We need a four-axis SCARA arm for the machine builders and dealers who buy our robots and put them into small assembly and packing cells. They want a table-mounted arm with 550 mm reach that handles 6 kg, gripper included. Plan on 1,000 a year. With the arm stretched, the tool should reach at least 6 m/s and come back to the same spot within 0.03 mm. The tool end has to work from 120 mm above the mounting face down to 50 mm below it. The shoulder should swing at least 120° each way, the elbow 130°, and the tool should turn half a turn each way. Two people fit it by hand, so 30 kg at most.

Some things are fixed. Customers' tables have M8 threads on a 180 x 180 mm square and two 6 mm dowels, diagonally opposite, 63 mm along and 91 mm across from its centre. The base, with its fittings but without the cable, gets 220 mm of width and 300 mm of depth. Grippers clamp on a 20 mm h7 shaft end, 30 mm long with a flat, and need a 10 mm or larger hole through it for a hose. On top of the outer arm, users want two 6 mm air lines, one 4 mm line and a 15-pole D-sub. Our cabinet runs on 230 V single phase and feeds the arm through one 16 mm cable. Cells get dusty and splashed, so IP54. If power fails the load must stay up, but a fitter must be able to free it by hand. It must still know its position after a year switched off.

We have our own machining, sheet metal, welding, painting and assembly. Around us are foundries, forges, moulders, extruders, sinterers, rubber and plating firms, printing bureaus, electronics houses and the usual motion catalogues.

**Design reasoning**

**1. What 6 kg at 550 mm does to the joints**

I split the reach into 300 + 250 mm. The shorter outer link keeps the payload's inertia at the elbow to 6 × 0.25² = 0.38 kg m². I estimate the outer arm at 10 kg, centred 0.4 m from the shoulder.

- Inertia at the shoulder, stretched: 6 × 0.55² + 10 × 0.4² = 3.4, nearly 4 kg m² with the rest.
- Tipping moment there: 9.81 × (6 × 0.55 + 10 × 0.4) = 72 N m, plus the inner arm.

**2. Swing joints without backlash**

A planetary gearbox with one arcminute of play would let the tool wander 550 × 0.00029 = 0.16 mm, five times the limit. I use strain wave units with built-in crossed roller bearings, which also carry the tipping moment. Each has a 400 W motor on its axis.

- **Shoulder:** size 25, 81:1. The motor could give 1.27 × 81 = 103 N m, so the drive is limited to the reducer's 63 N m rated and 137 peak. Peak gives 137 / 4 = 34 rad/s². 414°/s takes 5,590 rpm.
- **Elbow:** size 20, 51:1, limited to 25 and 56 N m. 764°/s takes 6,490 rpm, just inside the motor's 6,500.

These axes are vertical, so neither needs a holding brake. The shoulder motor hangs in the base: its face is at 132 mm and it is 112 mm long, which leaves 20 mm above the table and sets the base's 160 mm height.

**3. Lift and roll in one slim nose**

A separate screw and spline, each with a 48 mm nut body, would need axes at least 48 mm apart and a yoke that travels the whole stroke. A hollow 20 mm ball screw spline puts both nuts in line and leaves a 14 mm hose bore. The price is coupling: when the quill rolls, the lift motor must follow.

- **Lift:** a 100 W motor through 20:30 teeth and a 20 mm lead gives 2π × 0.32 × 1.5 / 0.02 = 151 N, about 130 after losses, against 65 N for payload and quill. Peak is 390 N.
- **Roll:** the same motor through two belts and a countershaft, 9.9:1 in all, gives 0.32 × 9.9 = 3.2 N m, rated at 3, with 9 peak.
- **Holding:** the lift brake holds 2π × 0.38 × 1.5 / 0.02 = 179 N. The roll axis needs a brake too, or the load would spiral down through the held screw nut. One button on the roof frees both. On the cabinet's mains supply alone it would be dead in a power cut, so a 24 V battery unit comes with each arm and is wired to the cabinet's end of the button's lead. Both brakes draw 2 × 0.3 = 0.6 A, which 1.2 Ah carries for 1.2 / 0.6 = 2 h, or an hour when half worn. It feeds nothing else, so the brakes still close when the mains fail. Its batteries are renewed every three years.

**4. Belts that never go slack**

Each span's pretension must exceed half the peak belt force. At the quill pulley, 9 N m on a 31.5 mm radius is 286 N, so the roll belt gets 150 N a span. The first belt gets 42 N and the lift belt 35 N. Motor plates and countershaft carrier slide in slots with 4 mm of travel to set this. The small pulleys have flanges and the large ones are plain, so belts slip on from the side.

**5. Stopping a runaway arm**

Heat-treated 42CrMo4 pins are pressed into deep cast bosses; in each pair one wears a urethane ring. They meet at 134° and 147.9°, just beyond the working 132° and 145°. At peak torque the shoulder pins see 137 / 0.087 = 1.6 kN. A full-speed runaway is estimated at 40 kN. The worst seat, in the chassis, then has a net 236 mm² resisting: 40,000 / 236 = 169 MPa, against 185 MPa yield for A356-T6, once the pressure has evened out.

The shoulder pin in the inner arm reaches furthest out of its seat, and has an M8 thread inside. A plain 16 mm neck would see 40,000 × 8.25 / 377 = 875 MPa and bend, for the tempered steel yields at 750. An 18 mm step at the neck's root leaves 40,000 × 8.25 / 550 = 600 MPa there, and 40,000 × 6.25 / 377 = 663 MPa where the 16 mm begins.

**6. Leads past two swinging joints**

Leads through the joints would need hollow reducers and motors set aside on belts. I take them outside, in a 28.5 mm conduit from behind the shoulder to a swivel over the elbow. Leads and air tubes fill 39% of the 25 mm bore. Estimated twist is 231° over 0.9 m, or 257° a metre, against the leads' rated 360°. A tie at each end holds the leads, and a slack loop under the swivel takes up the motion.

**7. Housings that seal and stay stiff**

Base, inner arm and chassis are gravity die cast. Milling them from solid would turn most of each block into chips; pressure die casting traps gas that blisters in the T6 treatment the stop seats need. Gravity dies ask for draft, rounded cores and milling stock. The inner arm parts on its side crease, the chassis at the cover's seam.

The cover is PC-ABS, 3 mm thick with 1° of draft. Foam gaskets, O-rings and a seam cord close the joints. Oiled felt wipes the quill, and a drained well catches what falls into the turret.

**8. Remembering position**

All four encoders are absolute, backed by four cells in the base: 4 × 2.4 Ah / 0.4 mA = 24,000 h.

**Making**

- Castings: A356-T6, seats milled, painted with the seats masked.
- Cover: injection moulded. Turret sleeve: cut from ABS tube.
- Panels, plates and brackets: laser-cut steel, bent where needed, zinc plated or painted; caps and belly plate in aluminium.
- Shoulder flange, pins, collars, washers and countershaft: turned steel.
- Nut bracket, guard and carrier: machined 6061. Nut pulleys: toothed 6061 bar.
- Buffers: turned urethane. Stop rings: cut from tube. Wipers: die-cut felt. Base gaskets: die-cut foam.
- Two circuit boards: FR4, from an electronics house.
- Bought: motors, reducers, ball screw spline, belts, small pulleys, bearings, conduit, plugs, fittings and the battery unit.

**Assembly**

1. Press the stops into the base; lower in the shoulder flange with its motor and reducer.
2. Build the rear panel, and draw the harness through its conduit, on the bench.
3. Fit the chassis with stops, elbow drive, spline nut, roll motor, countershaft and lift motor. Set the screw nut in its bracket, run the quill in, then tighten that bracket and the lift belt.
4. Fit guard, lower collar, harness bracket and user panel; slide the cover down the conduit; fit the upper collar.
5. Bolt the outer arm to the inner arm, then both to the shoulder.
6. Pass the plugs through the conduit's foot, connect and close the base.

For service, four screws free the cover, which hangs on the conduit with no lead undone. The rear panel draws out 100 mm to reach the cells.

**Check against the brief**

- Reach 550 mm: met. Payload 6 kg: met on drive and brake forces; the moment ratings of the reducers' bearings and of the ball screw spline are to be confirmed with their makers.
- 6 m/s: met by the axis speeds, 0.55 × 7.23 + 0.25 × 13.3 = 7.3 m/s, but only on long swings. To be tested with 6 kg, when the shoulder needs about 0.46 s at rated torque to reach full speed.
- 0.03 mm: to be tested.
- Tool heights: met, 138 mm above to 62 mm below. The controller must keep the quill out of the table.
- Swings: met, 132° and 145°; tool turn 360° each way. Some folded positions would strike the base or conduit, so the controller bars them.
- 30 kg: met, 26 kg. Walls of 10 to 12 mm in base and inner arm buy stiffness with mass.
- Base space: met, 200 x 265 mm over the cable gland.
- Table, tool end, air, D-sub, supply and cable: met, with M8 clearance holes on 180 x 180 mm and 6 mm dowel holes 63 and 91 mm from their centre; a 20 h7 end 30.5 mm long with a flat and a 14 mm bore; two 6 mm lines, one 4 mm line and 15 poles on top; 230 V single-phase drives; and a gland for 13 to 17 mm cable.
- IP54: to be tested.
- Load held when power fails: met, 179 N of brake against 65 N. Freed by hand: met, in a full power cut too, as the battery unit carries both brakes' 0.6 A for an hour or more.
- A year switched off: met by calculation, 2.7 years.
- 1,000 a year: suits the dies and mould; not costed.

Weak spots:

- The shoulder's acceleration drives the elbow back: at peak the payload alone adds 6 × 0.25 × 0.55 × 34 = 28 N m, above its rated 25. The controller slows the shoulder for heavy loads.
- The elbow's stop pins clear the inner arm by only 0.4 mm, so tilt under load must be measured before release, and the pins shortened if it uses up that gap.
- After a runaway, pins and rings are renewed and the reducer is inspected. The 40 kN is an estimate, and the seats lie close to yield. A pin may bend but must not let the arm past, so before the first delivery both joints have to be run into their stops at full speed with 6 kg, the shoulder with the arm stretched, and any neck or seat that gives way made stronger. Until then the model's necks and seats are untested.

design.py (build123d, millimetres) builds the pieces and their assembly, and ends with product, the parts list, where each made piece names the folder of its shop programs. Its other words: bodies: what moves as one, the first standing still; joins: how the copies of a body hold; joints: a tree, each at 0 in the pose drawn; holds_by: the pair that keeps a setting, or hand, or load; stops: copies that meet at the end of a range; couples: gears, screws, belts and cables; cables: drawn only; order: each copy with the way it comes from, and how far; show: about six seconds of the product at work; stands: false if it is held, hung or bolted down; mounted: what a wall, door or bench holds; yearly: how many are made in a year; spec: the ratings, loads, sizes and flows of such a product; drives: what moves each axis; tools: tool points with their payload; unit: two parts of one bought reducer or screw. Part 1 of 4:

FILE: design.py
"""Four-axis SCARA arm, 550 mm reach, 6 kg payload, drawn stretched with the quill raised."""

import functools
import math
from collections import namedtuple

from build123d import *


def circle_of(count, diameter, start=0, centre=(0, 0)):
    """Evenly spaced places on a bolt circle."""
    turns = [math.radians(start + 360 * k / count) for k in range(count)]
    return [(centre[0] + diameter / 2 * math.cos(t), centre[1] + diameter / 2 * math.sin(t)) for t in turns]


def both_sides(*places):
    return [(x, side * y) for x, y in places for side in (1, -1)]


def pitch_radius(belt, teeth):
    return teeth * belt.form.pitch / (2 * math.pi)


def centres(belt):
    """The distance between the axes at which an endless belt lies tight."""
    big, small, span = pitch_radius(belt, belt.big), pitch_radius(belt, belt.small), belt.length / 2
    for _ in range(30):
        lean = math.asin((big - small) / span)
        span = (belt.length - math.pi * (big + small) - 2 * lean * (big - small)) / (2 * math.cos(lean))
    return span


# ---------------------------------------------------------------- sizes
# Heights are above the table. Places on the outer arm are measured from the elbow axis, the quill lying toward -x.
INNER_LINK, OUTER_LINK, STROKE = 300, 250, 200
SHOULDER_RANGE, ELBOW_RANGE, ROLL_RANGE, SWIVEL_RANGE = 132, 145, 360, 170
FIT = 0.04  # play of a pilot in its H7 bore
LEAD_IN = 0.5
EDGE_BREAK = 0.3  # on the castings' milled edges that a hand meets
PITCH = {3: 0.5, 4: 0.7, 5: 0.8, 6: 1, 8: 1.25}
CLEAR = {3: 3.4, 4: 4.5, 5: 5.5, 6: 6.6, 8: 9}
SUNK_HEAD = {3: 6.72, 4: 8.96, 5: 11.2}  # ISO 10642
CLINCH_HOLE, STANDOFF_HOLE, STUD_HOLE, WELD_FLANGE = {4: 5.4}, {3: 4.2, 4: 7.1}, {4: 4}, (5.5, 1)
SHEET, STOUT = 2, 3  # thin and stout sheet; the stout one is bent to a radius of its thickness
SEAL_SQUEEZE = 0.2  # of O-rings and solid rubber
FOAM_T, FOAM_SEAT = 3, 2  # foam gaskets are squeezed by a third when their plate seats on the casting
# Depths of thread in the castings and the flange
THREAD = {"plate": 7, "panel": 9.5, "flange": 13, "tie plate": 8.5, "motor": 10, "shoulder ring": 9.5, "elbow ring": 11, "post": 12.5, "roll plate": 9, "deck": 11.5,
          "guard": 9.5, "spline ring": 12, "screw ring": 7.2, "post top": 10.5, "collar": 8.2, "countershaft": 10, "grease": 12, "earth": 11, "stop": 12}

# Swing stops: pins of heat-treated steel, pressed into deep seats, which take the side load. In each pair one wears a urethane ring behind a lip.
Stop = namedtuple("Stop", "head shank hollow", defaults=[False])
BASE_STOP, ARM_STOP = Stop([(22, 10)], [(24, 31)]), Stop([(22, 6), (18, 8), (16, 13.5), (18, 15)], [(24, 40)], hollow=True)
ELBOW_STOP, CHASSIS_STOP = Stop([(16, 4.3)], [(24, 34)]), Stop([(16, 3.8), (18, 4.6)], [(24, 13), (18, 31)])
STOP_GRIP, STOP_EDGE, STOP_PULL, STOP_VENT, STOP_BOSS = 0.03, 0.2, 8, 6, 46  # s6 in H7; the air leaves a seat through its floor, or through a hollow pin
RING_D, RING_PASS, URETHANE_GRIP = 22, 23, 0.3

# Bought drives
Reducer = namedtuple("Reducer", "size ratio od ring out_d length teeth_d ring_pcd out_pcd screw")
SHOULDER_GEAR = Reducer(25, 81, 110, 17, 85, 32, 63.5, 102, 77, 4)
ELBOW_GEAR = Reducer(20, 51, 90, 15, 70, 28, 50.8, 84, 62, 3)
GEAR_SCREW_L, GEAR_FLOOR, GEAR_HUB_END = 25, 16, 15
Key = namedtuple("Key", "side length shaft_depth hub_depth")  # DIN 6885 A
KEY_FIT = 0.02  # a key is tight in its shaft
Servo = namedtuple("Servo", "side pcd screw pilot pilot_h shaft shaft_l flange body encoder collar key key_z end_thread")
BIG_SERVO = Servo(60, 70, 5, 50, 3, 14, 30, 7.5, 86, 26, 5, Key(5, 20, 3, 2.3), 18, (5, 14))
SMALL_SERVO = Servo(40, 46, 4, 30, 2.5, 8, 25, 5, 52, 20, 3.5, Key(3, 14, 1.8, 1.4), 15.5, (3, 7))  # servos of this frame have a 3 mm key in their 8 mm shaft
BRAKE_L, SOCKET_H, SOCKET_Y, SOCKET_BACK, PLUG_W, PLUG_L, BOOT_L = 26, 4, 8, 9, 12, 9, 5
PLUG_CODES = {"power": (8, 8), "encoder": (10, 4.5), "brake": (9, 6), "user": (14, 4)}  # the noses: none enters the socket of another
MOTOR_SEAL, MOTOR_SEAL_SEAT = (50, 1), 1.4  # O-ring round the pilot of an arm motor, in a chamfer
# End washers, which draw a hub against its shaft's shoulder: diameter, thickness and screw
GENERATOR_WASHER, COUNTER_WASHER, PULLEY_WASHER, WASHER_EDGE, CLAMP_GAP = (22, 3, 5), (20, 3, 4), (14, 2.5, 3), 0.3, 0.5

# Base
BASE_H, BASE_R, BASE_REAR = 160, 78, 154
BASE_WALL, BASE_DECK, ROOM_REAR, ROOM_CORNER = 12, 19, 143, 25
FOOT_T, FOOT_FRONT, FOOT_CORNER, FOOT_FILLET = 12, -78.5, 10, 5
FOOT_W, FOOT_ROUND = 200, 1  # its width, and the round on its upper edge
CAST_STOCK = 1.5
FOOT_BOLTS = both_sides((-62, 90), (118, 90))  # M8 on 180 x 180
BOLT_SEAT = (16, 0.5)  # diameter and depth, for an ISO 7092 washer
FOOT_DOWELS, FOOT_DOWEL_D = [(-35, 91), (91, -91)], 6
FLOOR_X, FLOOR_W, FLOOR_CORNER, FLOOR_RECESS, FLOOR_BAND = (-74, 150), 164, 12, 3.5, 5
FLOOR_SCREWS = both_sides((-45, 59.5), (35, 74.5), (130, 74.5))
WINDOW_W, WINDOW_Z, WINDOW_CORNER, WINDOW_BAND = 98, (19, 139), 9, 7
CONDUIT_X, CONDUIT_D, CONDUIT_THREAD, CONDUIT_BORE = 125, 28.5, 32, 25  # M32 x 1.5 fittings
CONDUIT_SEAL = (35, 1.5)
BASE_STOP_AT = (75, 46)
BASE_STOPS = both_sides(BASE_STOP_AT)
BEAM_Z, BEAM_W = 126, 16  # the stops' bosses hang under the deck, with a beam between them
EARTH_Z, EARTH_PAD, EARTH_SCREWS = BEAM_Z + 1, (50, 18), [(BASE_STOP_AT[0], y) for y in (-14, 0, 14)]  # the earth terminals on the beam, one to a wire

# Rear panel: places are (y, height)
PANEL_W, PANEL_Z = 136, (3, 157)
PANEL_SCREWS = [(y, z) for z in (12, 80, 149) for y in (-62, 62)]
GLAND_AT, GLAND_PLATE, GLAND_THREAD, GLAND_PASS, GLAND_BORE = (-8, 48), 58, 25, 40, 17
GLAND_PLATE_SEAL, GLAND_SEAL, TRUNK_D, INSERT_D, INSERT_L = (44, 1.5), (27, 1.5), 16, 21, 8
GLAND_HOLES = both_sides((-22.5, 22.5), (22.5, 22.5))
GLAND_SCREWS = [(GLAND_AT[0] + y, GLAND_AT[1] + z) for y, z in GLAND_HOLES]
REAR_AIR = {6: [(-38, 123), (-18, 123)], 4: [(-38, 99)]}
REAR_DSUB = (10, 101)
REAR_EARTH, EARTH_FLANGE = (-11, 88), 9  # a weld stud whose flange carries the whole eye of its lug
AIR_THREAD, AIR_OUT, AIR_IN, FLAT_SEAL = {6: 12, 4: 10}, 10, 18, 1
DSUB_POSTS, DSUB_POST_HOLE, DSUB_CUT = 25, 3.1, (20.5, 11.4)  # D-sub shell size E, mounted from behind

# Socket plate, where the harness plugs into the cabinet's cable: places are (y, height)
SOCKET_PLATE_Y, SOCKET_PLATE_Z, SOCKET_PILLARS, SOCKET_PILLAR_L = (-47, -16), (24, 89), [(-41, 38), (-41, 78)], 60
PANEL_SOCKETS = {name: (-26, 34 + 15 * k) for k, name in enumerate(("lift power", "roll power", "elbow power", "brakes"))}
SOCKET_FLANGE, SOCKET_L = (14, 2), 12

# Battery tray: places are (x, height), those of the studs (y, height)
TRAY_Y, TRAY_X, TRAY_Z, TRAY_FLANGE = 46, 58, (22, 124), 25
TRAY_STUDS = [(29, 45), (29, 115)]
HOLDER_AT, HOLDER_SIZE, CELL_PITCH = (100, 51), (64, 57, 15), 15.4
HOLDER_SCREWS = [(HOLDER_AT[0] + x, HOLDER_AT[1]) for x in (-23.1, 23.1)]
BOARD_T, BOARD_CORNER, BOARD_HOLE, BOARD_LIFT, HEADER_H = 1.6, 2, 3.2, 6, 7
BATTERY_BOARD_AT, BATTERY_BOARD = (100, 102), (78, 42)
BATTERY_BOARD_HOLES = both_sides((-34, 16), (34, 16))
BATTERY_HEADERS = {"J1": (-24, 8), "J2": (-8, 8), "J3": (8, 8), "J4": (24, 8), "J5": (1, -15), "J6": (-22.5, -15)}

# Shoulder flange
FLANGE_D, FLANGE_T, FLANGE_SPIGOT, FLANGE_SINK, FLANGE_EDGE = 150, 11, 120, 12, 1
FLANGE_SCREWS, FLANGE_DOWEL, DOWEL_D, DOWEL_FIT, DOWEL_DEPTH = circle_of(8, 135, 22.5), (67.5, 0), 5, 0.02, 9
SPIGOT_FIT, SPIGOT_SEAL, SPIGOT_GROOVE, SPIGOT_GROOVE_Z = 0.1, (117, 1.5), (117.6, 2), -8  # O-ring and its groove
SHOULDER_SEAT = BASE_H - FLANGE_SINK
CAP_BORE, CAP_BORE_H = 11, 6.5  # counterbore for M6

# Inner arm: outlines are (radius at the shoulder, radius at the elbow)
ARM_Z0, ARM_Z1, ARM_CREASE_Z = 175, 226, (210, 188.5)
ARM_BOTTOM, ARM_CREASE, ARM_TOP = (59.5, 51), (63, 59.5), (57.5, 54.5)
SHOULDER_OUT = SHOULDER_SEAT + SHOULDER_GEAR.length
ELBOW_OUT = ARM_Z1 - 7
SHOULDER_HEADS, ELBOW_HEADS, GREASE_ROOM = SHOULDER_OUT + 17, ELBOW_OUT - 18, 5
SHOULDER_WELL, ELBOW_WELL, SHOULDER_CAP, ELBOW_CAP = 86, 70, 104, 88
SHOULDER_CAP_SCREWS, ELBOW_CAP_SCREWS = circle_of(3, 95, 0), circle_of(3, 79, 180)
ARM_DECK, ARM_WALL, ARM_RIB, ARM_HUBS, ARM_CROSS_RIBS = 10, 11, 10, (62, 54), (-135, -210)
BELLY_SCREWS = both_sides(*zip(ARM_CROSS_RIBS, (45.5, 43))) + [(-67, 0)]
ARM_STOP_X, ELBOW_STOP_X = -87.5, -234

# Outer arm's chassis
CHASSIS_Z0, SEAM_Z, DECK_Z, REAR_R, NOSE_R, CHASSIS_DRAFT = 231, 284, 287, 53, 46, 1.6
QUILL_X = -OUTER_LINK
ELBOW_BOSS_D, ELBOW_BOSS_Z, NOSE_BOSS_D, NOSE_BOSS_Z = 99, 227, 85, 221
ELBOW_SEAT = ELBOW_OUT + ELBOW_GEAR.length
SHELF_Z, TUB_Z, SPLINE_SEAT = ELBOW_SEAT + GEAR_FLOOR, 238, 244
CHASSIS_WALL, SHELF_END, NOSE_BORE, THROAT_W, THROAT_END = 6.5, -106, 68, 66, -208
TUB_X, TUB_W, WHEEL_ROOM = (-215, -100), 60, 76
PULLEY_ROOM, PULLEY_ROOM_Z, PULLEY_PIT = (28.6, 40), 246, 20  # for the roll motor's pulley, between the stops' seats
SEAM_CORD, SEAM_GROOVE = 2, 1.1  # sponge cord round the rebate, and the depth of its groove
CHASSIS_STOPS = both_sides((-72, 25))
GREASE_Z, LEG_SCREW_Z, COVER_SCREW_Z = 252, 277, (304, 405)

# Cover: roof rows are (x, height, how far the side facet reaches down)
ROOF_Z, COVER_WALL, COVER_PLAY, COVER_DRAFT, FACET_LEAN = 436, 3, 0.3, 1, 17
ROOF = [(-305, 335.5, 40), (-280, 355, 37), (-250, 378, 33.5), (-215, 399.5, 27), (-180, 414.5, 18.5), (-150, 425.5, 12), (-122, 432.5, 7.5), (-94, ROOF_Z, 5)]
WAIST_R, WAIST_ROUND, LEDGE_AT, LEDGE_SLOPE = 51.7, 11, (-22, 320), 15.5
TURRET_D, TURRET_Z, TURRET_HOLE = 64, 430, 43
USER_X, USER_W, USER_CORNERS, USER_PLAY, HATCH_X, HATCH_W = (-98, 32), 70, (6, 24), 0.8, -93, 46
USER_SCREWS = both_sides((-92, 28.5), (4, 28.5))
ROOF_SCREWS, ROOF_WELL, LIP_T = both_sides((-111, 14)), 10.5, 2.5
ROOF_GASKET = (-3, 4)  # its edges, from the user panel's
FLOAT_HOLE = 5.2  # for the M4 screws into the harness bracket, whose posts and bend may shift them by 0.5
LIMITER_D, LIMITER_GRIP = 6.4, 0.08  # knurled steel sleeves in the screw holes, which take the screws' load off the plastic
TOP_AIR = {6: [(-82, -14), (-68, 0)], 4: [(-54, -14)]}
TOP_DSUB, BUTTON_AT, LAMP_AT, BARREL_D = (-68, 17), (-35, 12), (-35, -12), 12
BARREL_SEAL = (12.5, 1)  # O-ring under the head of button and lamp
SWIVEL_H, ELBOW_BEND, ELBOW_LEAN, ELBOW_RISE, CONDUIT_NUT_L, FOOT_FITTING_H = 14, 22, 45, 19, 30, 34

# Ball screw spline, 20 x 20, and its collars
QUILL_D, QUILL_BORE, QUILL_LEAD, QUILL_Z = 20, 14, 20, (138, 575)  # tool end 20 h7
NUT_BODY, NUT_FLANGE, NUT_FLANGE_T, NUT_RING_L, NUT_D, NUT_PCD = 48, 64, 6, 22, 39.5, 56
NUT_FIT = 0.02  # of a nut's ring in its bored seat
SPLINE_NUT_Z, SCREW_NUT_Z, SCREW_SEAT = (194, 253), (300.5, 345.5), 314.5
SPLINE_PCD, SCREW_PCD, GROOVE_R, GROOVE_PCD = 30, 31, 1.5, 21.4
COLLAR_D, COLLAR_H, COLLAR_Z, COLLAR_SLIT, COLLAR_SCREW_X, COLLAR_SEAT, COLLAR_CAP_BORE = 40, 12, (168.5, 558.5), 1.5, 14.5, 5, 7.5
QUILL_CLIP_GROOVE, QUILL_CLIP_T, CLIP_RECESS = (19, 1.3), 1.2, (29, 1.5)  # DIN 471 20 x 1.2, sunk in the upper collar
QUILL_CLIP_Z = COLLAR_Z[1] + COLLAR_H - CLIP_RECESS[1]
BUFFER_D, BUFFER_BORE, BUFFER_T, BUFFER_SEAT, OVERTRAVEL = 38, 20.4, 6, 2, 3  # urethane rings
BUFFER_BEAD, BEAD_GROOVE, BUFFER_LEAD_IN = (38.8, 0.8), (39, 0.9), 0.3  # a bead keeps each in its seat
WIPER_D, WIPER_BORE, WIPER_T, WIPER_GRIP = 28, 18, 4, 0.4  # a ring of oiled felt in each buffer; its bore is less than the root of the quill's grooves
BUFFER_Z = (COLLAR_Z[0] + COLLAR_H + OVERTRAVEL, COLLAR_Z[1] - STROKE - OVERTRAVEL - BUFFER_T)
COLLAR_ROOM, BUFFER_WEB, QUILL_PASS, NUT_ROOM = 43, 3, 22, 38  # in guard and bracket alike
GUARD_Z, GUARD_D, GUARD_STEP, GUARD_NOSE, GUARD_LOBE = 181.5, 64, 206, 48, (32, 8)
GUARD_PILOT, GUARD_CAP_BORE = 2, (6, 3.5)
GUARD_SCREWS = [(34, 0), *circle_of(3, 55)[1:]]

# Nut bracket, and the sleeve that seals it to the turret
BRACKET_D, BRACKET_BRIM, BRACKET_BRIM_T, BRACKET_BORE, BRACKET_NECK, BRACKET_GATE = 69, 84, 7, 64.6, 56, (50, 18)
BRACKET_SHOULDER_Z, BRACKET_NECK_Z, BRACKET_TOP_Z, BRACKET_TAPER = 327, 359.5, 367, (64, 10)  # the taper lets the cover shift as it is lifted
BRACKET_SCREWS, BRACKET_DOWELS = ([circle_of(1, 77, turn)[0] for turn in turns] for turns in ((78, 140, -140, -78), (109, -109)))
BRACKET_DOWEL_D, BRACKET_DOWEL_DEPTH = 4, 6
SLEEVE_D, SLEEVE_BORE, SLEEVE_Z, SLEEVE_PLAY, SLEEVE_LEAD_IN = 56, 52, 360.5, 0.4, 1
SLEEVE_SEAL, SLEEVE_GROOVE, SLEEVE_GROOVE_Z = (48, 2), (48.8, 2.65), 362.5  # O-ring and its groove
DRAIN_Z, DRAIN_FLAT, DRAIN_PAD, DRAIN_THREAD, DRAIN_BORE, DRAIN_D, DRAIN_AT = 354.7, 27.5, 12, 6, 3.5, 6, (-212, 37)

# Belts and what carries them
Form = namedtuple("Form", "name pitch land back root tip height")
T5, AT3, GT3 = Form("T5", 5, 0.42, 0.58, 2.65, 1.8, 1.2), Form("AT3", 3, 0.2, 0.6, 2.5, 1.5, 1.1), Form("3GT", 3, 0.38, 0.88, 1.8, 1.2, 1.15)
Belt = namedtuple("Belt", "form length width big small z")
LIFT_BELT = Belt(T5, 375, 10, 30, 20, 298.5)
ROLL_BELT = Belt(AT3, 300, 16, 66, 20, 268.5)
FIRST_BELT = Belt(GT3, 324, 9, 72, 24, 253.5)
TIP_PLAY = 0.1  # under a tooth; all pulleys have zero-backlash grooves, with no play at the flanks
PULLEY_FLANGE, PULLEY_PILOT, PULLEY_WEB, MOTOR_HUB, HUB_FIT = 1.2, 1.5, 10, 15, 0.01
LIFT_X, COUNTER_X = QUILL_X + centres(LIFT_BELT), QUILL_X + centres(ROLL_BELT)
ROLL_X = COUNTER_X + centres(FIRST_BELT)
TIP_RELIEF = (14, 1.5)  # in the shelf, under the tips of the roll motor's two rear screws
PLATE_SIZE, PLATE_T, PLATE_SLOTS, SLOT_TRAVEL, PILLAR_L = (44, 84), 4, both_sides((-11, 37), (14, 37)), 4, 25
LIFT_PILLARS, ROLL_SCREWS = [(LIFT_X + x, y) for x, y in PLATE_SLOTS], [(ROLL_X + x, y) for x, y in PLATE_SLOTS]
LIFT_FACE, ROLL_FACE = DECK_Z + PILLAR_L + PLATE_T, SHELF_Z + PLATE_T
CARRIER_SCREWS, CARRIER_T, CARRIER_HUB, CARRIER_HUB_Z = both_sides((-151, 40), (-190, 38)), 5, 28, (-7.5, 12)
COUNTER_D, COUNTER_HEAD, COUNTER_HEAD_T, COUNTER_KEY_SIZE, COUNTER_KEY_Z = 10, 13.5, 2, Key(3, 25, 1.8, 1.4), 263
BEARING_D, BEARING_W, WHEEL_W, WHEEL_WEB = 22, 6, 10.8, (22, 60, 3)

# Harness bracket
FRAME_Z, FRAME_X, TONGUE_W, LEG_X, LEG_W, LEG_Z, ROOF_STANDOFF = 424, -119, 44, 39.35, 30, 268, 6
POSTS, POST_AF, POST_M, POST_STUD, POST_RELIEF, TOP_EARTH = both_sides((-46, 33)), 12, 6, 11, (4.6, 2.5), (-24, 31)
BRAKE_BOARD_Z, BRAKE_BOARD, BRAKE_BOARD_HOLES = 399, (32, 40), [(-9, 15), (9, -15)]
BRAKE_HEADERS = {"J1": (-6, -15), "J2": (-9, -6), "J3": (9, -6), "J4": (9, 3), "J5": (0, -6)}

# The harness. In the conduit: diameter, and place inside and beside its middle line. At the end of the cabinet's cable: diameter, y and z.
BUNDLE = {"elbow power": (4.5, 5.8, 4.2), "roll power": (4.5, 7.2, -0.2), "lift power": (4.5, 5.5, -4.7), "elbow encoder": (4, 2.4, 6.9), "lift encoder": (4, 1.7, -6.9), "roll encoder": (4, 2.8, -0.2),
          "brakes": (3.5, -0.8, 1.6), "user": (5, -0.8, -3), "earth": (3, 2.1, 3.3), "air 1": (6, -6.2, -1.5), "air 2": (6, -4.7, 4.5), "air 3": (4, -4.1, -6.1)}
TRUNK = {"shoulder power": (4.5, 1.6, -4.5), "lift power": (4.5, -3, -3.8), "roll power": (4.5, -4.7, 0.7), "elbow power": (4.5, -1.4, 4.5), "encoders": (5, 4.4, 0),
         "brakes": (3, 0, 0), "earth": (3, 2.8, 4.4)}
BUNDLE_D, BUNDLE_BEND = 19, 55  # it is slim enough to cut the swivel's corner at this radius
# Under the conduit's foot a cable tie binds the bundle to the tongue of a tie plate. Places are from the conduit's axis, heights from the face that carries the plate.
TIE_FOOT, TIE_HOLES, TIE_TONGUE, TIE_NECK, TIE_Z = (-38, -20, 34), both_sides((-31, 11)), (14, 19), (9, 6), 11
# Under the swivel the leads hang in a slack loop, which ends at a tie on a hanger. Their places in that tie are beside and above its middle.
LOOP_AT, LOOP_D, LOOP_BEND, LOOP_SAG, LOOP_RUN = (-72, -13, 388), 15, 38, 2, 9
LOOP = {"elbow power": (4, -3.3), "roll power": (-0.1, -5.2), "lift power": (-4.4, -2.8), "elbow encoder": (5.4, 0.9), "lift encoder": (-5.2, 1.4), "roll encoder": (-0.5, -0.9),
        "brakes": (2.5, 5.1), "user": (-1.8, 4.6), "earth": (1.9, 1.8)}
HANGER_FOOT, HANGER_HOLES, HANGER_LEG, HANGER_WINDOW = (-28, -15, 36), both_sides((-20, 13)), (16, 48), 4

UP = (Align.CENTER, Align.CENTER, Align.MIN)


# ---------------------------------------------------------------- features
def section(*corners):
    """Half of a turned section, from (radius, height) corners."""
    return Face(Wire.make_polygon([(r, 0, z) for r, z in corners]))


def ring_section(bore, outside, z0, z1, edge=0):
    a, b = bore / 2, outside / 2
    if not edge:
        return section((a, z0), (b, z0), (b, z1), (a, z1))
    inner = [(a + edge, z1), (a, z1 - edge), (a, z0 + edge), (a + edge, z0)] if bore else [(0, z1), (0, z0)]
    return section((b - edge, z0), (b, z0 + edge), (b, z1 - edge), (b - edge, z1), *inner)


def link_outline(xa, ra, xb, rb, z=0):
    """Two round ends joined by their tangents; xa is the greater x."""
    s = (ra - rb) / (xa - xb)
    c = math.sqrt(1 - s * s)
    a, b = Vector(xa - ra * s, ra * c, z), Vector(xb - rb * s, rb * c, z)
    a2, b2 = Vector(a.X, -a.Y, z), Vector(b.X, -b.Y, z)
    return Face(Wire([Edge.make_three_point_arc(a2, (xa + ra, 0, z), a), Edge.make_line(a, b), Edge.make_three_point_arc(b, (xb - rb, 0, z), b2), Edge.make_line(b2, a2)]))


def sink(tool, places, z, way, plane=Plane.XY):
    """Takes the tool away at each place on the level z; way is -1 down into the plane, 1 up."""
    turn = Rot(180, 0, 0) if way > 0 else Location()
    add([tool.moved(plane.location * Pos(x, y, z) * turn) for x, y in places], mode=Mode.SUBTRACT)


def bore(places, d, z0, z1, lead=0, plane=Plane.XY):
    """Plain holes from z0 to z1, with a lead-in at z0."""
    r, depth = d / 2, abs(z1 - z0)
    mouth = [(r + lead, 0), (r, -lead)] if lead else [(r, 0)]
    sink(Solid.revolve(section((0, 0), *mouth, (r, -depth), (0, -depth)), 360, Axis.Z), places, z0, z1 - z0, plane)


def tap_drill_depth(m, depth, pitch=None):
    return depth + 3 * (pitch or PITCH[m])


def tapped(places, m, z, depth, way=-1, plane=Plane.XY, pitch=None):
    """Tapped holes with their drilled run-out."""
    core, drilled = (m - (pitch or PITCH[m])) / 2, tap_drill_depth(m, depth, pitch)
    shape = section((0, 0), (m / 2, 0), (m / 2, -depth), (core, -depth), (core, -drilled), (0, -drilled - core * math.tan(math.radians(20))))
    sink(Solid.revolve(shape, 360, Axis.Z), places, z, way, plane)


def countersunk(places, m, z, depth):
    r, head = CLEAR[m] / 2, SUNK_HEAD[m] / 2
    sink(Solid.revolve(section((0, 0), (head, 0), (r, r - head), (r, -depth), (0, -depth)), 360, Axis.Z), places, z, -1)


def stop_seat(stop, places, z, way):
    """The bored seat of a swing stop; way is -1 down into the piece, 1 up."""
    for d, depth in stop.shank:
        bore(places, d, z, z + way * depth, LEAD_IN)


def face_groove(seal, z, way):
    """The groove for an O-ring (bore, cord) in the face on the level z; way is 1 up into the piece, -1 down."""
    d, cord = seal
    revolve(ring_section(d - cord / 3, d + 7 * cord / 3, *sorted((z, z + way * cord * (1 - SEAL_SQUEEZE)))), Axis.Z, mode=Mode.SUBTRACT)


def cast_core(x, d, z0, z1, edge=3):
    """A drafted round core with a rounded tip, d across at z0."""
    with BuildPart(mode=Mode.PRIVATE) as core:
        with BuildSketch(Plane.XY.offset(z0)):
            with Locations((x, 0)):
                Circle(d / 2)
        extrude(amount=abs(z1 - z0), dir=(0, 0, math.copysign(1, z1 - z0)), taper=3)
        fillet(core.edges().filter_by_position(Axis.Z, z1 - 0.1, z1 + 0.1), edge)
    return core.part


def hexagon(across, z0, z1):
    """A hexagon with turned-off corners."""
    with BuildPart(mode=Mode.PRIVATE) as nut:
        with BuildSketch(Plane.XY.offset(z0)):
            RegularPolygon(across / 2, 6, major_radius=False)
        extrude(amount=z1 - z0)
        revolve(ring_section(0, across * 1.14, z0, z1, across * 0.05), Axis.Z, mode=Mode.INTERSECT)
    return nut.part


def rectangle(x0, x1, y0, y1, corner=0, mode=Mode.ADD):
    with Locations(((x0 + x1) / 2, (y0 + y1) / 2)):
        if corner:
            RectangleRounded(abs(x1 - x0), abs(y1 - y0), corner, mode=mode)
        else:
            Rectangle(abs(x1 - x0), abs(y1 - y0), mode=mode)


def circles(places, d, mode=Mode.SUBTRACT):
    with Locations(*places):
        Circle(d / 2, mode=mode)


def corners_of(sketch):
    """The vertices at which an outline breaks."""
    def breaks(vertex):
        ways = [e.tangent_at(0 if (e @ 0 - Vector(vertex)).length < 1e-4 else 1) for e in sketch.edges() if min((e @ t - Vector(vertex)).length for t in (0, 1)) < 1e-4]
        return len(ways) == 2 and abs(ways[0].dot(ways[1])) < 0.99
    return [v for v in sketch.vertices() if breaks(v)]


# ---------------------------------------------------------------- base
def base_outline(radius, rear, corner, z):
    with BuildSketch(Plane.XY.offset(z), mode=Mode.PRIVATE) as outline:
        Circle(radius)
        rectangle(0, rear, -radius, radius)
        fillet(outline.vertices().group_by(Axis.X)[-1], corner)
    return outline.sketch


def room_outline(grow, z=0):
    return base_outline(BASE_R - BASE_WALL + grow, ROOM_REAR + grow, ROOM_CORNER + grow, z)


def window_outline(grow=0):
    with BuildSketch(mode=Mode.PRIVATE) as outline:
        rectangle(-WINDOW_W / 2 - grow, WINDOW_W / 2 + grow, WINDOW_Z[0] - grow, WINDOW_Z[1] + grow, WINDOW_CORNER + grow)
    return outline.sketch


def base_skin():
    rear = BASE_REAR + CAST_STOCK + 2.5
    with BuildPart(mode=Mode.PRIVATE) as skin:
        extrude(base_outline(BASE_R, rear, 9, -CAST_STOCK), amount=BASE_H + 2 * CAST_STOCK, taper=0.9)
        fillet(skin.edges().group_by(Axis.Z)[-1], 4.5)
        with Locations((40, 0, -CAST_STOCK)):
            Box(300, 300, FOOT_T + CAST_STOCK, align=UP)
        fillet([e for e in skin.edges().filter_by_position(Axis.Z, FOOT_T - 0.1, FOOT_T + 0.1) if abs(e.center().Y) < 100 and -100 < e.center().X < 180], FOOT_FILLET)
        with BuildSketch(Plane.XY.offset(-CAST_STOCK)):
            rectangle(FOOT_FRONT, rear + 0.5, -FOOT_W / 2, FOOT_W / 2, FOOT_CORNER)
        extrude(amount=BASE_H + 10, taper=0.7, mode=Mode.INTERSECT)
        fillet(skin.edges().filter_by_position(Axis.Z, FOOT_T - 0.1, FOOT_T + 0.1).sort_by(Axis.Y)[0], FOOT_ROUND)  # runs all round the foot
        r, depth = BOLT_SEAT[0] / 2, BOLT_SEAT[1]  # seats for the table bolts, with a sloping rim
        sink(Solid.revolve(section((0, -depth), (r, -depth), (r + depth, 0), (r + 2 * depth, 7), (0, 7)), 360, Axis.Z), FOOT_BOLTS, FOOT_T, -1)
    return skin.part


def base_bosses():
    """The bosses of the two stops, which run into the side walls, and the beam between them."""
    (x, y), r = BASE_STOP_AT, STOP_BOSS / 2
    with BuildPart(mode=Mode.PRIVATE) as bosses:
        with BuildSketch(Plane.XY.offset(BEAM_Z)) as plan:
            for side in (1, -1):
                rectangle(x - r, x + r, side * (y - r), side * 3 * y, r - 0.5)
            rectangle(x - BEAM_W / 2, x + BEAM_W / 2, -y, y)
            fillet(corners_of(plan.sketch_local), 5)
        extrude(amount=BASE_H - BASE_DECK - BEAM_Z + 1, taper=-2)
        fillet(bosses.edges().group_by(Axis.Z)[0], 2)
    return bosses.part


def earth_pad():
    with BuildSketch(Plane.XY.offset(EARTH_Z), mode=Mode.PRIVATE) as pad:
        with Locations((BASE_STOP_AT[0], 0)):
            SlotOverall(*EARTH_PAD, rotation=90)
    return pad.sketch


def base_room():
    with BuildPart(mode=Mode.PRIVATE) as room:
        extrude(room_outline(0, -CAST_STOCK), amount=BASE_H - BASE_DECK + CAST_STOCK, taper=1)
        fillet(room.edges().group_by(Axis.Z)[-1], 4)
        add(base_bosses(), mode=Mode.SUBTRACT)
        fillet(room.edges(Select.NEW), 2)
    return room.part


def base_window():
    with BuildPart(mode=Mode.PRIVATE) as window:
        with BuildSketch(Plane.YZ.offset(BASE_REAR - 16)):
            add(window_outline())
        extrude(amount=22, taper=-2)
    return window.part


def base_top_cores():
    return [cast_core(x, d, BASE_H + CAST_STOCK, BASE_H - BASE_DECK - 6) for x, d in ((0, FLANGE_SPIGOT - 3), (CONDUIT_X, CONDUIT_THREAD - 5))]


def floor_outline(play=0):
    with BuildSketch(mode=Mode.PRIVATE) as outline:
        rectangle(FLOOR_X[0] + play, FLOOR_X[1] - play, play - FLOOR_W / 2, FLOOR_W / 2 - play, FLOOR_CORNER - play)
    return outline.sketch


BASE_TIE_SCREWS = [(CONDUIT_X + x, y) for x, y in TIE_HOLES]


def make_base():
    with BuildPart() as base:
        add(base_skin())
        with Locations((BASE_REAR, 0, 0)):  # milled foot, top and rear
            Box(300, 300, BASE_H, align=(Align.MAX, Align.CENTER, Align.MIN), mode=Mode.INTERSECT)
        chamfer(base.faces().sort_by(Axis.Z)[0].edges() + base.faces().sort_by(Axis.X)[-1].edges(), EDGE_BREAK)
        add([base_room(), base_window()], mode=Mode.SUBTRACT)
        extrude(floor_outline(), amount=FLOOR_RECESS, mode=Mode.SUBTRACT)
        chamfer(base.faces().sort_by(Axis.Z)[0].inner_wires()[0].edges(), EDGE_BREAK)
        extrude(room_outline(FLOOR_BAND), amount=FLOOR_RECESS + FOAM_SEAT, mode=Mode.SUBTRACT)
        with BuildSketch(Plane.YZ.offset(BASE_REAR)):
            add(window_outline(WINDOW_BAND))
        extrude(amount=-FOAM_SEAT, mode=Mode.SUBTRACT)
        tapped(FLOOR_SCREWS, 3, FLOOR_RECESS, THREAD["plate"], 1)
        bore(FOOT_BOLTS, CLEAR[8], 0, FOOT_T)
        bore(FOOT_DOWELS, FOOT_DOWEL_D, 0, FOOT_T + 1)
        under_deck = BASE_H - BASE_DECK - 1
        bore([(0, 0)], FLANGE_SPIGOT, BASE_H, under_deck, LEAD_IN)
        bore([(CONDUIT_X, 0)], CONDUIT_THREAD, BASE_H, under_deck - 3)
        tapped(FLANGE_SCREWS, 6, BASE_H, THREAD["flange"])
        stop_seat(BASE_STOP, BASE_STOPS, BASE_H, -1)
        bore(BASE_STOPS, STOP_VENT, BASE_H, BEAM_Z)
        extrude(earth_pad(), amount=BEAM_Z - EARTH_Z, mode=Mode.SUBTRACT)
        tapped(EARTH_SCREWS, 4, EARTH_Z, THREAD["earth"], 1)
        tapped(BASE_TIE_SCREWS, 4, BASE_H - BASE_DECK, THREAD["tie plate"], 1)
        bore([FLANGE_DOWEL], DOWEL_D - DOWEL_FIT, BASE_H, BASE_H - DOWEL_DEPTH)
        bore([FLANGE_DOWEL], DOWEL_D - 0.2, BASE_H, BASE_H - DOWEL_DEPTH - 1)
        tapped(PANEL_SCREWS, 4, BASE_REAR, THREAD["panel"], plane=Plane.YZ)
    return base.part


def make_floor_plate():
    with BuildPart() as plate:
        extrude(floor_outline(0.4), amount=STOUT)
        countersunk(FLOOR_SCREWS, 3, STOUT, STOUT)
    return plate.part


def make_floor_gasket():
    with BuildPart() as gasket:
        with BuildSketch():
            add(room_outline(FLOOR_BAND - 0.4))
            add(room_outline(0), mode=Mode.SUBTRACT)
        extrude(amount=FOAM_T)
    return gasket.part


def jack_posts(at, turn):
    return circle_of(2, DSUB_POSTS, turn, at)


def dsub_cutout(at, turn):
    with Locations(Location(at, turn)):
        RectangleRounded(*DSUB_CUT, 2, mode=Mode.SUBTRACT)
    circles(jack_posts(at, turn), DSUB_POST_HOLE)


def make_rear_panel():
    with BuildPart() as panel:
        with BuildSketch():
            rectangle(-PANEL_W / 2, PANEL_W / 2, *PANEL_Z, 5)
            circles(PANEL_SCREWS, CLEAR[4])
            circles([GLAND_AT], GLAND_PASS)
            circles(GLAND_SCREWS, CLINCH_HOLE[4])
            for tube, places in REAR_AIR.items():
                circles(places, AIR_THREAD[tube] + 0.3)
            dsub_cutout(REAR_DSUB, 90)
        extrude(amount=SHEET)
    return panel.part


def make_rear_gasket():
    with BuildPart() as gasket:
        with BuildSketch():
            add(window_outline(WINDOW_BAND - 0.4))
            add(window_outline(1), mode=Mode.SUBTRACT)
        extrude(amount=FOAM_T)
    return gasket.part


def make_gland_plate():
    with BuildPart() as plate:
        with BuildSketch():
            RectangleRounded(GLAND_PLATE, GLAND_PLATE, 5)
            circles([(0, 0)], GLAND_THREAD + 0.3)
            circles(GLAND_HOLES, CLEAR[4])
        extrude(amount=STOUT)
        face_groove(GLAND_PLATE_SEAL, STOUT, -1)
    return plate.part


def make_socket_plate():
    with BuildPart() as plate:
        with BuildSketch():
            rectangle(*SOCKET_PLATE_Y, *SOCKET_PLATE_Z, 3)
            circles(SOCKET_PILLARS, CLEAR[4])
            with Locations(*PANEL_SOCKETS.values()):
                Rectangle(PLUG_W + 0.2, PLUG_W + 0.2, mode=Mode.SUBTRACT)
        extrude(amount=SHEET)
    return plate.part


TIE_BEND_X, HANGER_BEND_X = (-d / 2 - 2 * STOUT for d in (BUNDLE_D, LOOP_D))


def tie_foot(foot, holes, width, bend_x):
    """The foot of the tie plate or the hanger, up to the bend."""
    with BuildSketch(mode=Mode.PRIVATE) as outline:
        rectangle(*foot[:2], -foot[2] / 2, foot[2] / 2, 4)
        rectangle(foot[1], bend_x, -width / 2, width / 2)
        circles(holes, CLEAR[4])
    return outline.sketch


def bend_up(sheet, bend_x, height):
    """Carries a foot on round its bend, into an upright tongue."""
    revolve(sheet.faces().sort_by(Axis.X)[-1], Axis((bend_x, 0, 2 * STOUT), (0, -1, 0)), 90)
    extrude(sheet.faces().sort_by(Axis.Z)[-1], amount=height - 2 * STOUT)


def tongue_face(bundle):
    return Plane((-bundle / 2, 0, 0), x_dir=(0, 0, 1), z_dir=(-1, 0, 0))


def tie_notches(middle):
    """The two notches that keep the tie on the tongue, which runs along x."""
    with BuildSketch(mode=Mode.PRIVATE) as notches:
        for side in (1, -1):
            rectangle(middle - TIE_NECK[1] / 2, middle + TIE_NECK[1] / 2, side * TIE_NECK[0] / 2, side * TIE_TONGUE[0], 0.5)
    return notches.sketch


def make_tie_plate():
    with BuildPart() as plate:
        extrude(tie_foot(TIE_FOOT, TIE_HOLES, TIE_TONGUE[0], TIE_BEND_X), amount=STOUT)
        bend_up(plate, TIE_BEND_X, TIE_TONGUE[1])
        extrude(tongue_face(BUNDLE_D) * tie_notches(TIE_Z), amount=STOUT, mode=Mode.SUBTRACT)
    return plate.part


BATTERY_STANDOFFS = [(BATTERY_BOARD_AT[0] + x, BATTERY_BOARD_AT[1] + z) for x, z in BATTERY_BOARD_HOLES]


def make_battery_tray():
    rear, inner = BASE_REAR, BASE_REAR - STOUT
    with BuildPart() as tray:
        with BuildSketch(Plane.XZ.offset(-TRAY_Z[1])) as angle:
            Polygon((TRAY_X, 0), (rear, 0), (rear, TRAY_FLANGE), (inner, TRAY_FLANGE), (inner, STOUT), (TRAY_X, STOUT), align=None)
            fillet(angle.vertices().sort_by_distance((rear, 0))[0], 2 * STOUT)
            fillet(angle.vertices().sort_by_distance((inner, STOUT))[0], STOUT)
        extrude(amount=TRAY_Z[1] - TRAY_Z[0])
        bore(BATTERY_STANDOFFS, STANDOFF_HOLE[3], STOUT, 0)
        bore(HOLDER_SCREWS, 3, STOUT, 0)
        bore([(z, TRAY_Y - y) for y, z in TRAY_STUDS], WELD_FLANGE[0] + 0.5, rear, inner, plane=Plane.YZ)
    return tray.part


def circuit_board(size, holes):
    with BuildPart() as board:
        with BuildSketch():
            RectangleRounded(*size, BOARD_CORNER)
            circles(holes, BOARD_HOLE)
        extrude(amount=BOARD_T)
    return board.part


def make_battery_board():
    return circuit_board(BATTERY_BOARD, BATTERY_BOARD_HOLES)


def make_brake_board():
    return circuit_board(BRAKE_BOARD, BRAKE_BOARD_HOLES)


# ---------------------------------------------------------------- shoulder
def ring_screws(gear):
    return circle_of(12, gear.ring_pcd, 15)


def output_screws(gear, x=0):
    return circle_of(16, gear.out_pcd, 0, (x, 0))


def motor_screws(servo, x=0):
    return circle_of(4, servo.pcd, 45, (x, 0))


def make_shoulder_flange():
    """A cup with its rim on the base: the reducer lies in it and the motor hangs under it."""
    c, e, seat, under = LEAD_IN, FLANGE_EDGE, -FLANGE_SINK, -FLANGE_SINK - GEAR_FLOOR
    rim, spigot, cup, pilot = FLANGE_D / 2, (FLANGE_SPIGOT - SPIGOT_FIT) / 2, SHOULDER_GEAR.od / 2, BIG_SERVO.pilot / 2
    with BuildPart() as flange:
        revolve(section((pilot, under + MOTOR_SEAL_SEAT), (pilot + MOTOR_SEAL_SEAT, under), (spigot - e, under), (spigot, under + e), (spigot, 0), (rim - c, 0), (rim, c), (rim, FLANGE_T - e),
                        (rim - e, FLANGE_T), (cup + c, FLANGE_T), (cup, FLANGE_T - c), (cup, seat), (pilot, seat)), Axis.Z)
        revolve(ring_section(SPIGOT_GROOVE[0], FLANGE_D, SPIGOT_GROOVE_Z, SPIGOT_GROOVE_Z + SPIGOT_GROOVE[1]), Axis.Z, mode=Mode.SUBTRACT)
        bore(FLANGE_SCREWS, CLEAR[6], FLANGE_T, 0)
        bore(FLANGE_SCREWS, CAP_BORE, FLANGE_T, FLANGE_T - CAP_BORE_H)
        bore([FLANGE_DOWEL], DOWEL_D + DOWEL_FIT, FLANGE_T, 0)
        tapped(ring_screws(SHOULDER_GEAR), SHOULDER_GEAR.screw, seat, THREAD["shoulder ring"])
        tapped(motor_screws(BIG_SERVO), BIG_SERVO.screw, under, THREAD["motor"], 1)
    return flange.part


def end_washer(d, thickness, m):
    with BuildPart() as washer:
        revolve(ring_section(0, d, 0, thickness, WASHER_EDGE), Axis.Z)
        bore([(0, 0)], CLEAR[m], thickness, 0)
    return washer.part


def make_generator_washer():
    return end_washer(*GENERATOR_WASHER)


def spans(steps):
    """Each step of a stop's head or shank as diameter, start and end."""
    return [(d, start, end) for (d, end), (_, start) in zip(steps, [(0, 0), *steps])]


def swing_stop(stop):
    """z = 0 is the mouth of its seat."""
    top, foot, c = stop.head[-1][1], -stop.shank[-1][1], LEAD_IN
    with BuildPart() as pin:
        for d, start, end in spans(stop.shank):
            r = (d + STOP_GRIP) / 2
            revolve(section((0, -end), (r - c, -end), (r, c - end), (r, -start), (0, -start)), Axis.Z)
        for d, start, end in spans(stop.head):
            revolve(ring_section(0, d, start, end), Axis.Z)
        chamfer(pin.edges().sort_by(Axis.Z)[-1], STOP_EDGE)
        tapped([(0, 0)], STOP_PULL, top, THREAD["stop"])
        if stop.hollow:
            bore([(0, 0)], STOP_VENT, foot, top)
    return pin.part


def make_base_stop():
    return swing_stop(BASE_STOP)


def make_arm_stop():
    return swing_stop(ARM_STOP)


def make_elbow_stop():
    return swing_stop(ELBOW_STOP)


def make_chassis_stop():
    return swing_stop(CHASSIS_STOP)


def ring_seat(stop):
    """The step behind the lip."""
    return spans(stop.head)[-2]


def stop_ring(stop):
    d, start, end = ring_seat(stop)
    with BuildPart() as ring:
        revolve(ring_section(d - URETHANE_GRIP, RING_D, 0, end - start), Axis.Z)
    return ring.part


def make_arm_stop_ring():
    return stop_ring(ARM_STOP)


def make_chassis_stop_ring():
    return stop_ring(CHASSIS_STOP)


# ---------------------------------------------------------------- inner arm
def arm_outline(radii, z=0, inset=0):
    return link_outline(0, radii[0] - inset, -INNER_LINK, radii[1] - inset, z)


def arm_parting():
    """The slanted plane of the crease, on which the die parts."""
    run = Vector(INNER_LINK + sum(ARM_CREASE), 0, ARM_CREASE_Z[0] - ARM_CREASE_Z[1])
    return Plane((ARM_CREASE[0], 0, ARM_CREASE_Z[0]), x_dir=run, z_dir=(-run.Z, 0, run.X))


def cut_face(solid, plane):
    return solid.split(plane, Keep.BOTTOM).faces().filter_by(plane).sort_by(Axis.Z)[-1]


def arm_skin():
    crease = cut_face(Solid.extrude(arm_outline(ARM_CREASE, ARM_Z0), (0, 0, ARM_Z1 - ARM_Z0)), arm_parting())
    with BuildPart(mode=Mode.PRIVATE) as skin:
        loft([arm_outline(ARM_BOTTOM, ARM_Z0), crease, arm_outline(ARM_TOP, ARM_Z1)], ruled=True)
        fillet(skin.faces().sort_by(Axis.Z)[-1].edges(), 3.5)
        fillet(skin.faces().sort_by(Axis.Z)[0].edges(), 2)
    return skin.part


def belly_outline(inset, hub_gap, corner):
    """The underside between the two hubs."""
    with BuildSketch(mode=Mode.PRIVATE) as outline:
        add(arm_outline(ARM_BOTTOM, 0, inset))
        circles([(0, 0)], 2 * (ARM_HUBS[0] + hub_gap))
        circles([(-INNER_LINK, 0)], 2 * (ARM_HUBS[1] + hub_gap))
        fillet(corners_of(outline.sketch_local), corner)
    return outline.sketch


def belly_recess(play=0):
    return belly_outline(4.5 + play, play - 4, 6.5 - play)


def arm_bottom_cores():
    """The pockets between the ribs and the stops' bosses, and the rough wells of the two joints."""
    boss, foot = STOP_BOSS / 2, ARM_Z0 - CAST_STOCK
    with BuildPart(mode=Mode.PRIVATE) as pockets:
        with BuildSketch(Plane.XY.offset(foot)) as plan:
            add(belly_outline(ARM_WALL, 0, 6))
            for x in ARM_CROSS_RIBS:
                rectangle(x - ARM_RIB / 2, x + ARM_RIB / 2, -70, 70, mode=Mode.SUBTRACT)
            rectangle(ARM_STOP_X - boss, 0, -boss, boss, boss - 0.5, Mode.SUBTRACT)
            rectangle(-INNER_LINK, ARM_CROSS_RIBS[1], -boss, boss, mode=Mode.SUBTRACT)
            fillet(corners_of(plan.sketch_local), 5)
        extrude(amount=ARM_Z1 - foot - ARM_DECK, taper=2)
        fillet(pockets.edges().group_by(Axis.Z)[-1], 3)
    return [*pockets.solids(), cast_core(0, SHOULDER_GEAR.teeth_d - 3, foot, SHOULDER_OUT + GREASE_ROOM - CAST_STOCK),
            cast_core(-INNER_LINK, ELBOW_WELL - 3, foot, ELBOW_HEADS - CAST_STOCK)]


def arm_top_cores():
    return [cast_core(0, SHOULDER_WELL - 3, ARM_Z1 + CAST_STOCK, SHOULDER_HEADS + CAST_STOCK),
            cast_core(-INNER_LINK, ELBOW_GEAR.teeth_d - 3, ARM_Z1 + CAST_STOCK, ELBOW_OUT - GREASE_ROOM + CAST_STOCK)]


def grease_bore(gear):
    return round(gear.teeth_d) + 1

def make_inner_arm():
    shoulder, elbow = [(0, 0)], [(-INNER_LINK, 0)]
    with BuildPart() as arm:
        add(arm_skin())
        add(arm_bottom_cores()[:-2], mode=Mode.SUBTRACT)
        bore(shoulder, SHOULDER_GEAR.out_d, ARM_Z0, SHOULDER_OUT, LEAD_IN)
        bore(shoulder, grease_bore(SHOULDER_GEAR), ARM_Z0, SHOULDER_OUT + GREASE_ROOM)
        bore(shoulder, SHOULDER_WELL, ARM_Z1, SHOULDER_HEADS)
        bore(shoulder, SHOULDER_CAP, ARM_Z1, ARM_Z1 - SHEET, EDGE_BREAK)
        bore(output_screws(SHOULDER_GEAR), CLEAR[SHOULDER_GEAR.screw], SHOULDER_HEADS, SHOULDER_OUT)
        tapped(SHOULDER_CAP_SCREWS, 3, ARM_Z1 - SHEET, THREAD["plate"])
        bore(elbow, ELBOW_GEAR.out_d, ARM_Z1, ELBOW_OUT, LEAD_IN)
        bore(elbow, grease_bore(ELBOW_GEAR), ARM_Z1, ELBOW_OUT - GREASE_ROOM)
        bore(elbow, ELBOW_WELL, ARM_Z0, ELBOW_HEADS)
        bore(elbow, ELBOW_CAP, ARM_Z0, ARM_Z0 + SHEET, EDGE_BREAK)
        bore(output_screws(ELBOW_GEAR, -INNER_LINK), CLEAR[ELBOW_GEAR.screw], ELBOW_HEADS, ELBOW_OUT)
        tapped([(x - INNER_LINK, y) for x, y in ELBOW_CAP_SCREWS], 3, ARM_Z0 + SHEET, THREAD["plate"], 1)
        extrude(belly_recess().moved(Pos(0, 0, ARM_Z0)), amount=SHEET, mode=Mode.SUBTRACT)
        chamfer(arm.faces().sort_by(Axis.Z)[0].inner_wires().sort_by(SortBy.LENGTH)[-1].edges(), EDGE_BREAK)
        tapped(BELLY_SCREWS, 3, ARM_Z0 + SHEET, THREAD["plate"], 1)
        stop_seat(ARM_STOP, [(ARM_STOP_X, 0)], ARM_Z0 + SHEET, 1)
        stop_seat(ELBOW_STOP, [(ELBOW_STOP_X, 0)], ARM_Z1, -1)
        bore([(ELBOW_STOP_X, 0)], STOP_VENT, ARM_Z1, ARM_Z0)
    return arm.part


def joint_cap(d, screws):
    with BuildPart() as cap:
        Cylinder(d / 2 - 0.4, SHEET, align=UP)
        countersunk(screws, 3, SHEET, SHEET)
    return cap.part


def make_shoulder_cap():
    return joint_cap(SHOULDER_CAP, SHOULDER_CAP_SCREWS)


def make_elbow_cap():
    return joint_cap(ELBOW_CAP, ELBOW_CAP_SCREWS)


def make_belly_plate():
    with BuildPart() as plate:
        extrude(belly_recess(0.4), amount=SHEET)
        bore([(ARM_STOP_X, 0)], RING_PASS, SHEET, 0)
        countersunk(BELLY_SCREWS, 3, SHEET, SHEET)
    return plate.part


# ---------------------------------------------------------------- outer arm
def outer_outline(inset=0, z=0):
    return link_outline(0, REAR_R - inset, QUILL_X, NOSE_R - inset, z)


def chassis_boss(x, d, z):
    """A boss under the chassis, as cast; its face is milled back to the level z."""
    return cast_core(x, d, CHASSIS_Z0, z - CAST_STOCK, 2)


def chassis_skin():
    with BuildPart(mode=Mode.PRIVATE) as skin:
        extrude(outer_outline(0, SEAM_Z), amount=SEAM_Z - CHASSIS_Z0, dir=(0, 0, -1), taper=CHASSIS_DRAFT)
        fillet(skin.edges().group_by(Axis.Z)[0], 1.5)
        extrude(outer_outline(0, SEAM_Z), amount=DECK_Z - SEAM_Z + CAST_STOCK, dir=(0, 0, 1), taper=3)
        for x, d, z in ((0, ELBOW_BOSS_D, ELBOW_BOSS_Z), (QUILL_X, NOSE_BOSS_D, NOSE_BOSS_Z)):
            add(chassis_boss(x, d, z))
    return skin.part


def chassis_tub():
    """The cast room for the belts."""
    with BuildPart(mode=Mode.PRIVATE) as tub:
        with BuildSketch(Plane.XY.offset(DECK_Z + CAST_STOCK)) as plan:
            add(link_outline(ROLL_X, MOTOR_HUB, COUNTER_X, WHEEL_ROOM / 2))
            rectangle(*TUB_X, -WHEEL_ROOM, WHEEL_ROOM, mode=Mode.INTERSECT)
            rectangle(*TUB_X, -TUB_W / 2, TUB_W / 2)
            fillet(corners_of(plan.sketch_local), 4)
        extrude(amount=TUB_Z - DECK_Z - CAST_STOCK, taper=1.5)
        fillet(tub.edges().group_by(Axis.Z)[0], 2)
    return tub.part


def pulley_room(inset=0):
    """It opens into the tub, and lets the pulley follow its motor's slots."""
    small, wide = (d / 2 - inset for d in PULLEY_ROOM)
    return link_outline(ROLL_X + SLOT_TRAVEL / 2, small, TUB_X[1], wide)


SCREW_TIPS = [(x, y) for x, y in motor_screws(SMALL_SERVO, ROLL_X) if x > ROLL_X]


def shelf_outline(inset=0):
    """The bay in which the elbow and roll motors stand."""
    with BuildSketch(mode=Mode.PRIVATE) as outline:
        add(outer_outline(CHASSIS_WALL + inset))
        rectangle(SHELF_END + inset, 60, -60, 60, mode=Mode.INTERSECT)
        fillet(outline.vertices().group_by(Axis.X)[0], 6.5)
    return outline.sketch


def throat_outline(inset=0):
    """The bore round the spline pulley, open toward its belt."""
    with BuildSketch(mode=Mode.PRIVATE) as outline:
        rectangle(QUILL_X, THROAT_END, inset - THROAT_W / 2, THROAT_W / 2 - inset)
        fillet(outline.vertices().group_by(Axis.X)[-1], 10)
        circles([(QUILL_X, 0)], NOSE_BORE - 2 * inset, Mode.ADD)
    return outline.sketch


def round_quill(places):
    return [(QUILL_X + x, y) for x, y in places]


NUT_SCREWS = circle_of(6, NUT_PCD, 30)


def make_chassis():
    elbow, quill, top = [(0, 0)], [(QUILL_X, 0)], DECK_Z + CAST_STOCK
    with BuildPart() as chassis:
        add(chassis_skin())
        add(chassis_tub(), mode=Mode.SUBTRACT)
        with BuildSketch(Plane.XY.offset(SEAM_Z)):  # rebate for the cover
            Rectangle(800, 200)
            add(outer_outline(COVER_WALL + COVER_PLAY), mode=Mode.SUBTRACT)
        extrude(amount=top - SEAM_Z, mode=Mode.SUBTRACT)
        with BuildSketch(Plane.XY.offset(SEAM_Z)):  # groove for the seam's cord
            Rectangle(800, 200)
            add(outer_outline(COVER_WALL + COVER_PLAY + SEAM_GROOVE), mode=Mode.SUBTRACT)
        extrude(amount=SEAM_CORD, mode=Mode.SUBTRACT)
        split(bisect_by=Plane.XY.offset(DECK_Z), keep=Keep.BOTTOM)
        extrude(shelf_outline().moved(Pos(0, 0, SHELF_Z)), amount=top - SHELF_Z, mode=Mode.SUBTRACT)
        extrude(throat_outline().moved(Pos(0, 0, SPLINE_SEAT)), amount=top - SPLINE_SEAT, mode=Mode.SUBTRACT)
        extrude(pulley_room().moved(Pos(0, 0, PULLEY_ROOM_Z)), amount=SHELF_Z - PULLEY_ROOM_Z, dir=(0, 0, 1), mode=Mode.SUBTRACT)
        bore([(ROLL_X, 0)], PULLEY_PIT, PULLEY_ROOM_Z, TUB_Z)
        bore(SCREW_TIPS, TIP_RELIEF[0], SHELF_Z, SHELF_Z - TIP_RELIEF[1])
        bore(elbow, ELBOW_BOSS_D + 2, ELBOW_BOSS_Z, ELBOW_BOSS_Z - 5)
        bore(quill, NOSE_BOSS_D + 2, NOSE_BOSS_Z, NOSE_BOSS_Z - 5)
        for z in (SEAM_Z, ELBOW_BOSS_Z, NOSE_BOSS_Z):  # the milled edges that lie outside the cover
            chamfer(chassis.faces().filter_by(Plane.XY).filter_by_position(Axis.Z, z - 0.1, z + 0.1)[0].outer_wire().edges(), EDGE_BREAK)
        bore(elbow, ELBOW_GEAR.od, ELBOW_BOSS_Z, ELBOW_SEAT, LEAD_IN)
        bore(elbow, BIG_SERVO.pilot, SHELF_Z, ELBOW_SEAT, MOTOR_SEAL_SEAT)
        bore(quill, NUT_BODY, SPLINE_SEAT, NOSE_BOSS_Z, LEAD_IN)
        tapped(ring_screws(ELBOW_GEAR), ELBOW_GEAR.screw, ELBOW_SEAT, THREAD["elbow ring"], 1)
        tapped(motor_screws(BIG_SERVO), BIG_SERVO.screw, SHELF_Z, THREAD["motor"])
        tapped(POSTS, POST_M, SHELF_Z, THREAD["post"])
        tapped(ROLL_SCREWS, 4, SHELF_Z, THREAD["roll plate"])
        tapped(LIFT_PILLARS + CARRIER_SCREWS + round_quill(BRACKET_SCREWS), 4, DECK_Z, THREAD["deck"])
        bore(round_quill(NUT_SCREWS), 4, SPLINE_SEAT, NOSE_BOSS_Z)
        bore(round_quill(NUT_SCREWS), CLEAR[4], NOSE_BOSS_Z, SPLINE_SEAT - THREAD["spline ring"])
        tapped(round_quill(GUARD_SCREWS), 3, NOSE_BOSS_Z, THREAD["guard"], 1)
        bore(round_quill(BRACKET_DOWELS), BRACKET_DOWEL_D - DOWEL_FIT, DECK_Z, DECK_Z - BRACKET_DOWEL_DEPTH - 0.5)
        bore(round_quill(BRACKET_DOWELS), BRACKET_DOWEL_D - 0.2, DECK_Z, DECK_Z - BRACKET_DOWEL_DEPTH - 1.5)
        bore([DRAIN_AT], DRAIN_D, DECK_Z, CHASSIS_Z0)
        stop_seat(CHASSIS_STOP, CHASSIS_STOPS, CHASSIS_Z0, 1)
        bore(CHASSIS_STOPS, CHASSIS_STOP.shank[-1][0], CHASSIS_Z0, SHELF_Z)
        bore([(0, LEG_SCREW_Z)], FLOAT_HOLE, REAR_R, REAR_R - 8, plane=Plane.YZ)
        bore([(0, GREASE_Z)], 4, REAR_R, REAR_R - THREAD["grease"], plane=Plane.YZ)  # grease way to the elbow reducer
        bore([(0, GREASE_Z)], 4 - PITCH[4], REAR_R, BIG_SERVO.pilot / 2 - 1, plane=Plane.YZ)
    return chassis.part


def make_seam_seal():
    """Groove and cover squeeze it by 30%."""
    way = outer_outline(COVER_WALL + (COVER_PLAY + SEAM_GROOVE) / 2).outer_wire()
    with BuildPart() as seal:
        with BuildSketch(Plane(way @ 0, z_dir=way % 0)):
            Circle(SEAM_CORD / 2)
        sweep(path=way)
    return seal.part


def roof_section(x, top, drop, inset, slope):
    """The cover across x: a flat roof between two steep facets, which run out through the side walls."""
    lean, foot = math.tan(math.radians(FACET_LEAN)), SEAM_Z - 10
    wall = REAR_R + x * (REAR_R - NOSE_R) / OUTER_LINK - (top - drop - SEAM_Z) * math.tan(math.radians(COVER_DRAFT))
    sunk = inset * math.hypot(1, slope)
    half, top = wall - (drop - sunk) * lean - inset * math.hypot(1, lean), top - sunk
    with BuildSketch(Plane.YZ.offset(x), mode=Mode.PRIVATE) as shape:
        Polygon((-half - (top - foot) * lean, foot), (half + (top - foot) * lean, foot), (half, top), (-half, top), align=None)
        fillet(shape.vertices().group_by(Axis.Y)[-1], 5 - inset)
    return shape.sketch.face()


def cover_waist(inset):
    """What is left standing at the rear: slimmer above the climbing ledge, and well rounded at the top."""
    def prism(grow, height):
        return extrude(link_outline(0, WAIST_R + grow - inset, QUILL_X, WAIST_R + 13 + grow - inset, SEAM_Z - 60), amount=height + 60, dir=(0, 0, 1), taper=COVER_DRAFT, mode=Mode.PRIVATE)
    lift = 60 * math.tan(math.radians(COVER_DRAFT))
    ledge = Plane(Pos(LEDGE_AT[0], 0, LEDGE_AT[1] - inset / 3) * Rot(0, -LEDGE_SLOPE, 0))
    slim, full = prism(lift, ROOF_Z - SEAM_Z + 0.15 - inset), prism(lift + 2, 120)
    slim = slim.fillet(WAIST_ROUND - inset, slim.edges().group_by(Axis.Z)[-1])
    with BuildPart(mode=Mode.PRIVATE) as waist:
        loft([cut_face(full.solid(), ledge.offset(-1)), cut_face(slim.solid(), ledge.offset(5))], ruled=True)
        add([slim.split(ledge.offset(5), Keep.TOP), full.split(ledge.offset(-1), Keep.BOTTOM)])
    return waist.part


def user_outline(grow=0):
    with BuildSketch(mode=Mode.PRIVATE) as outline:
        rectangle(USER_X[0] - grow, USER_X[1] + grow, -USER_W / 2 - grow, USER_W / 2 + grow)
        for end, corner in zip((0, -1), USER_CORNERS):
            fillet(outline.vertices().group_by(Axis.X)[end], corner + grow)
    return outline.sketch
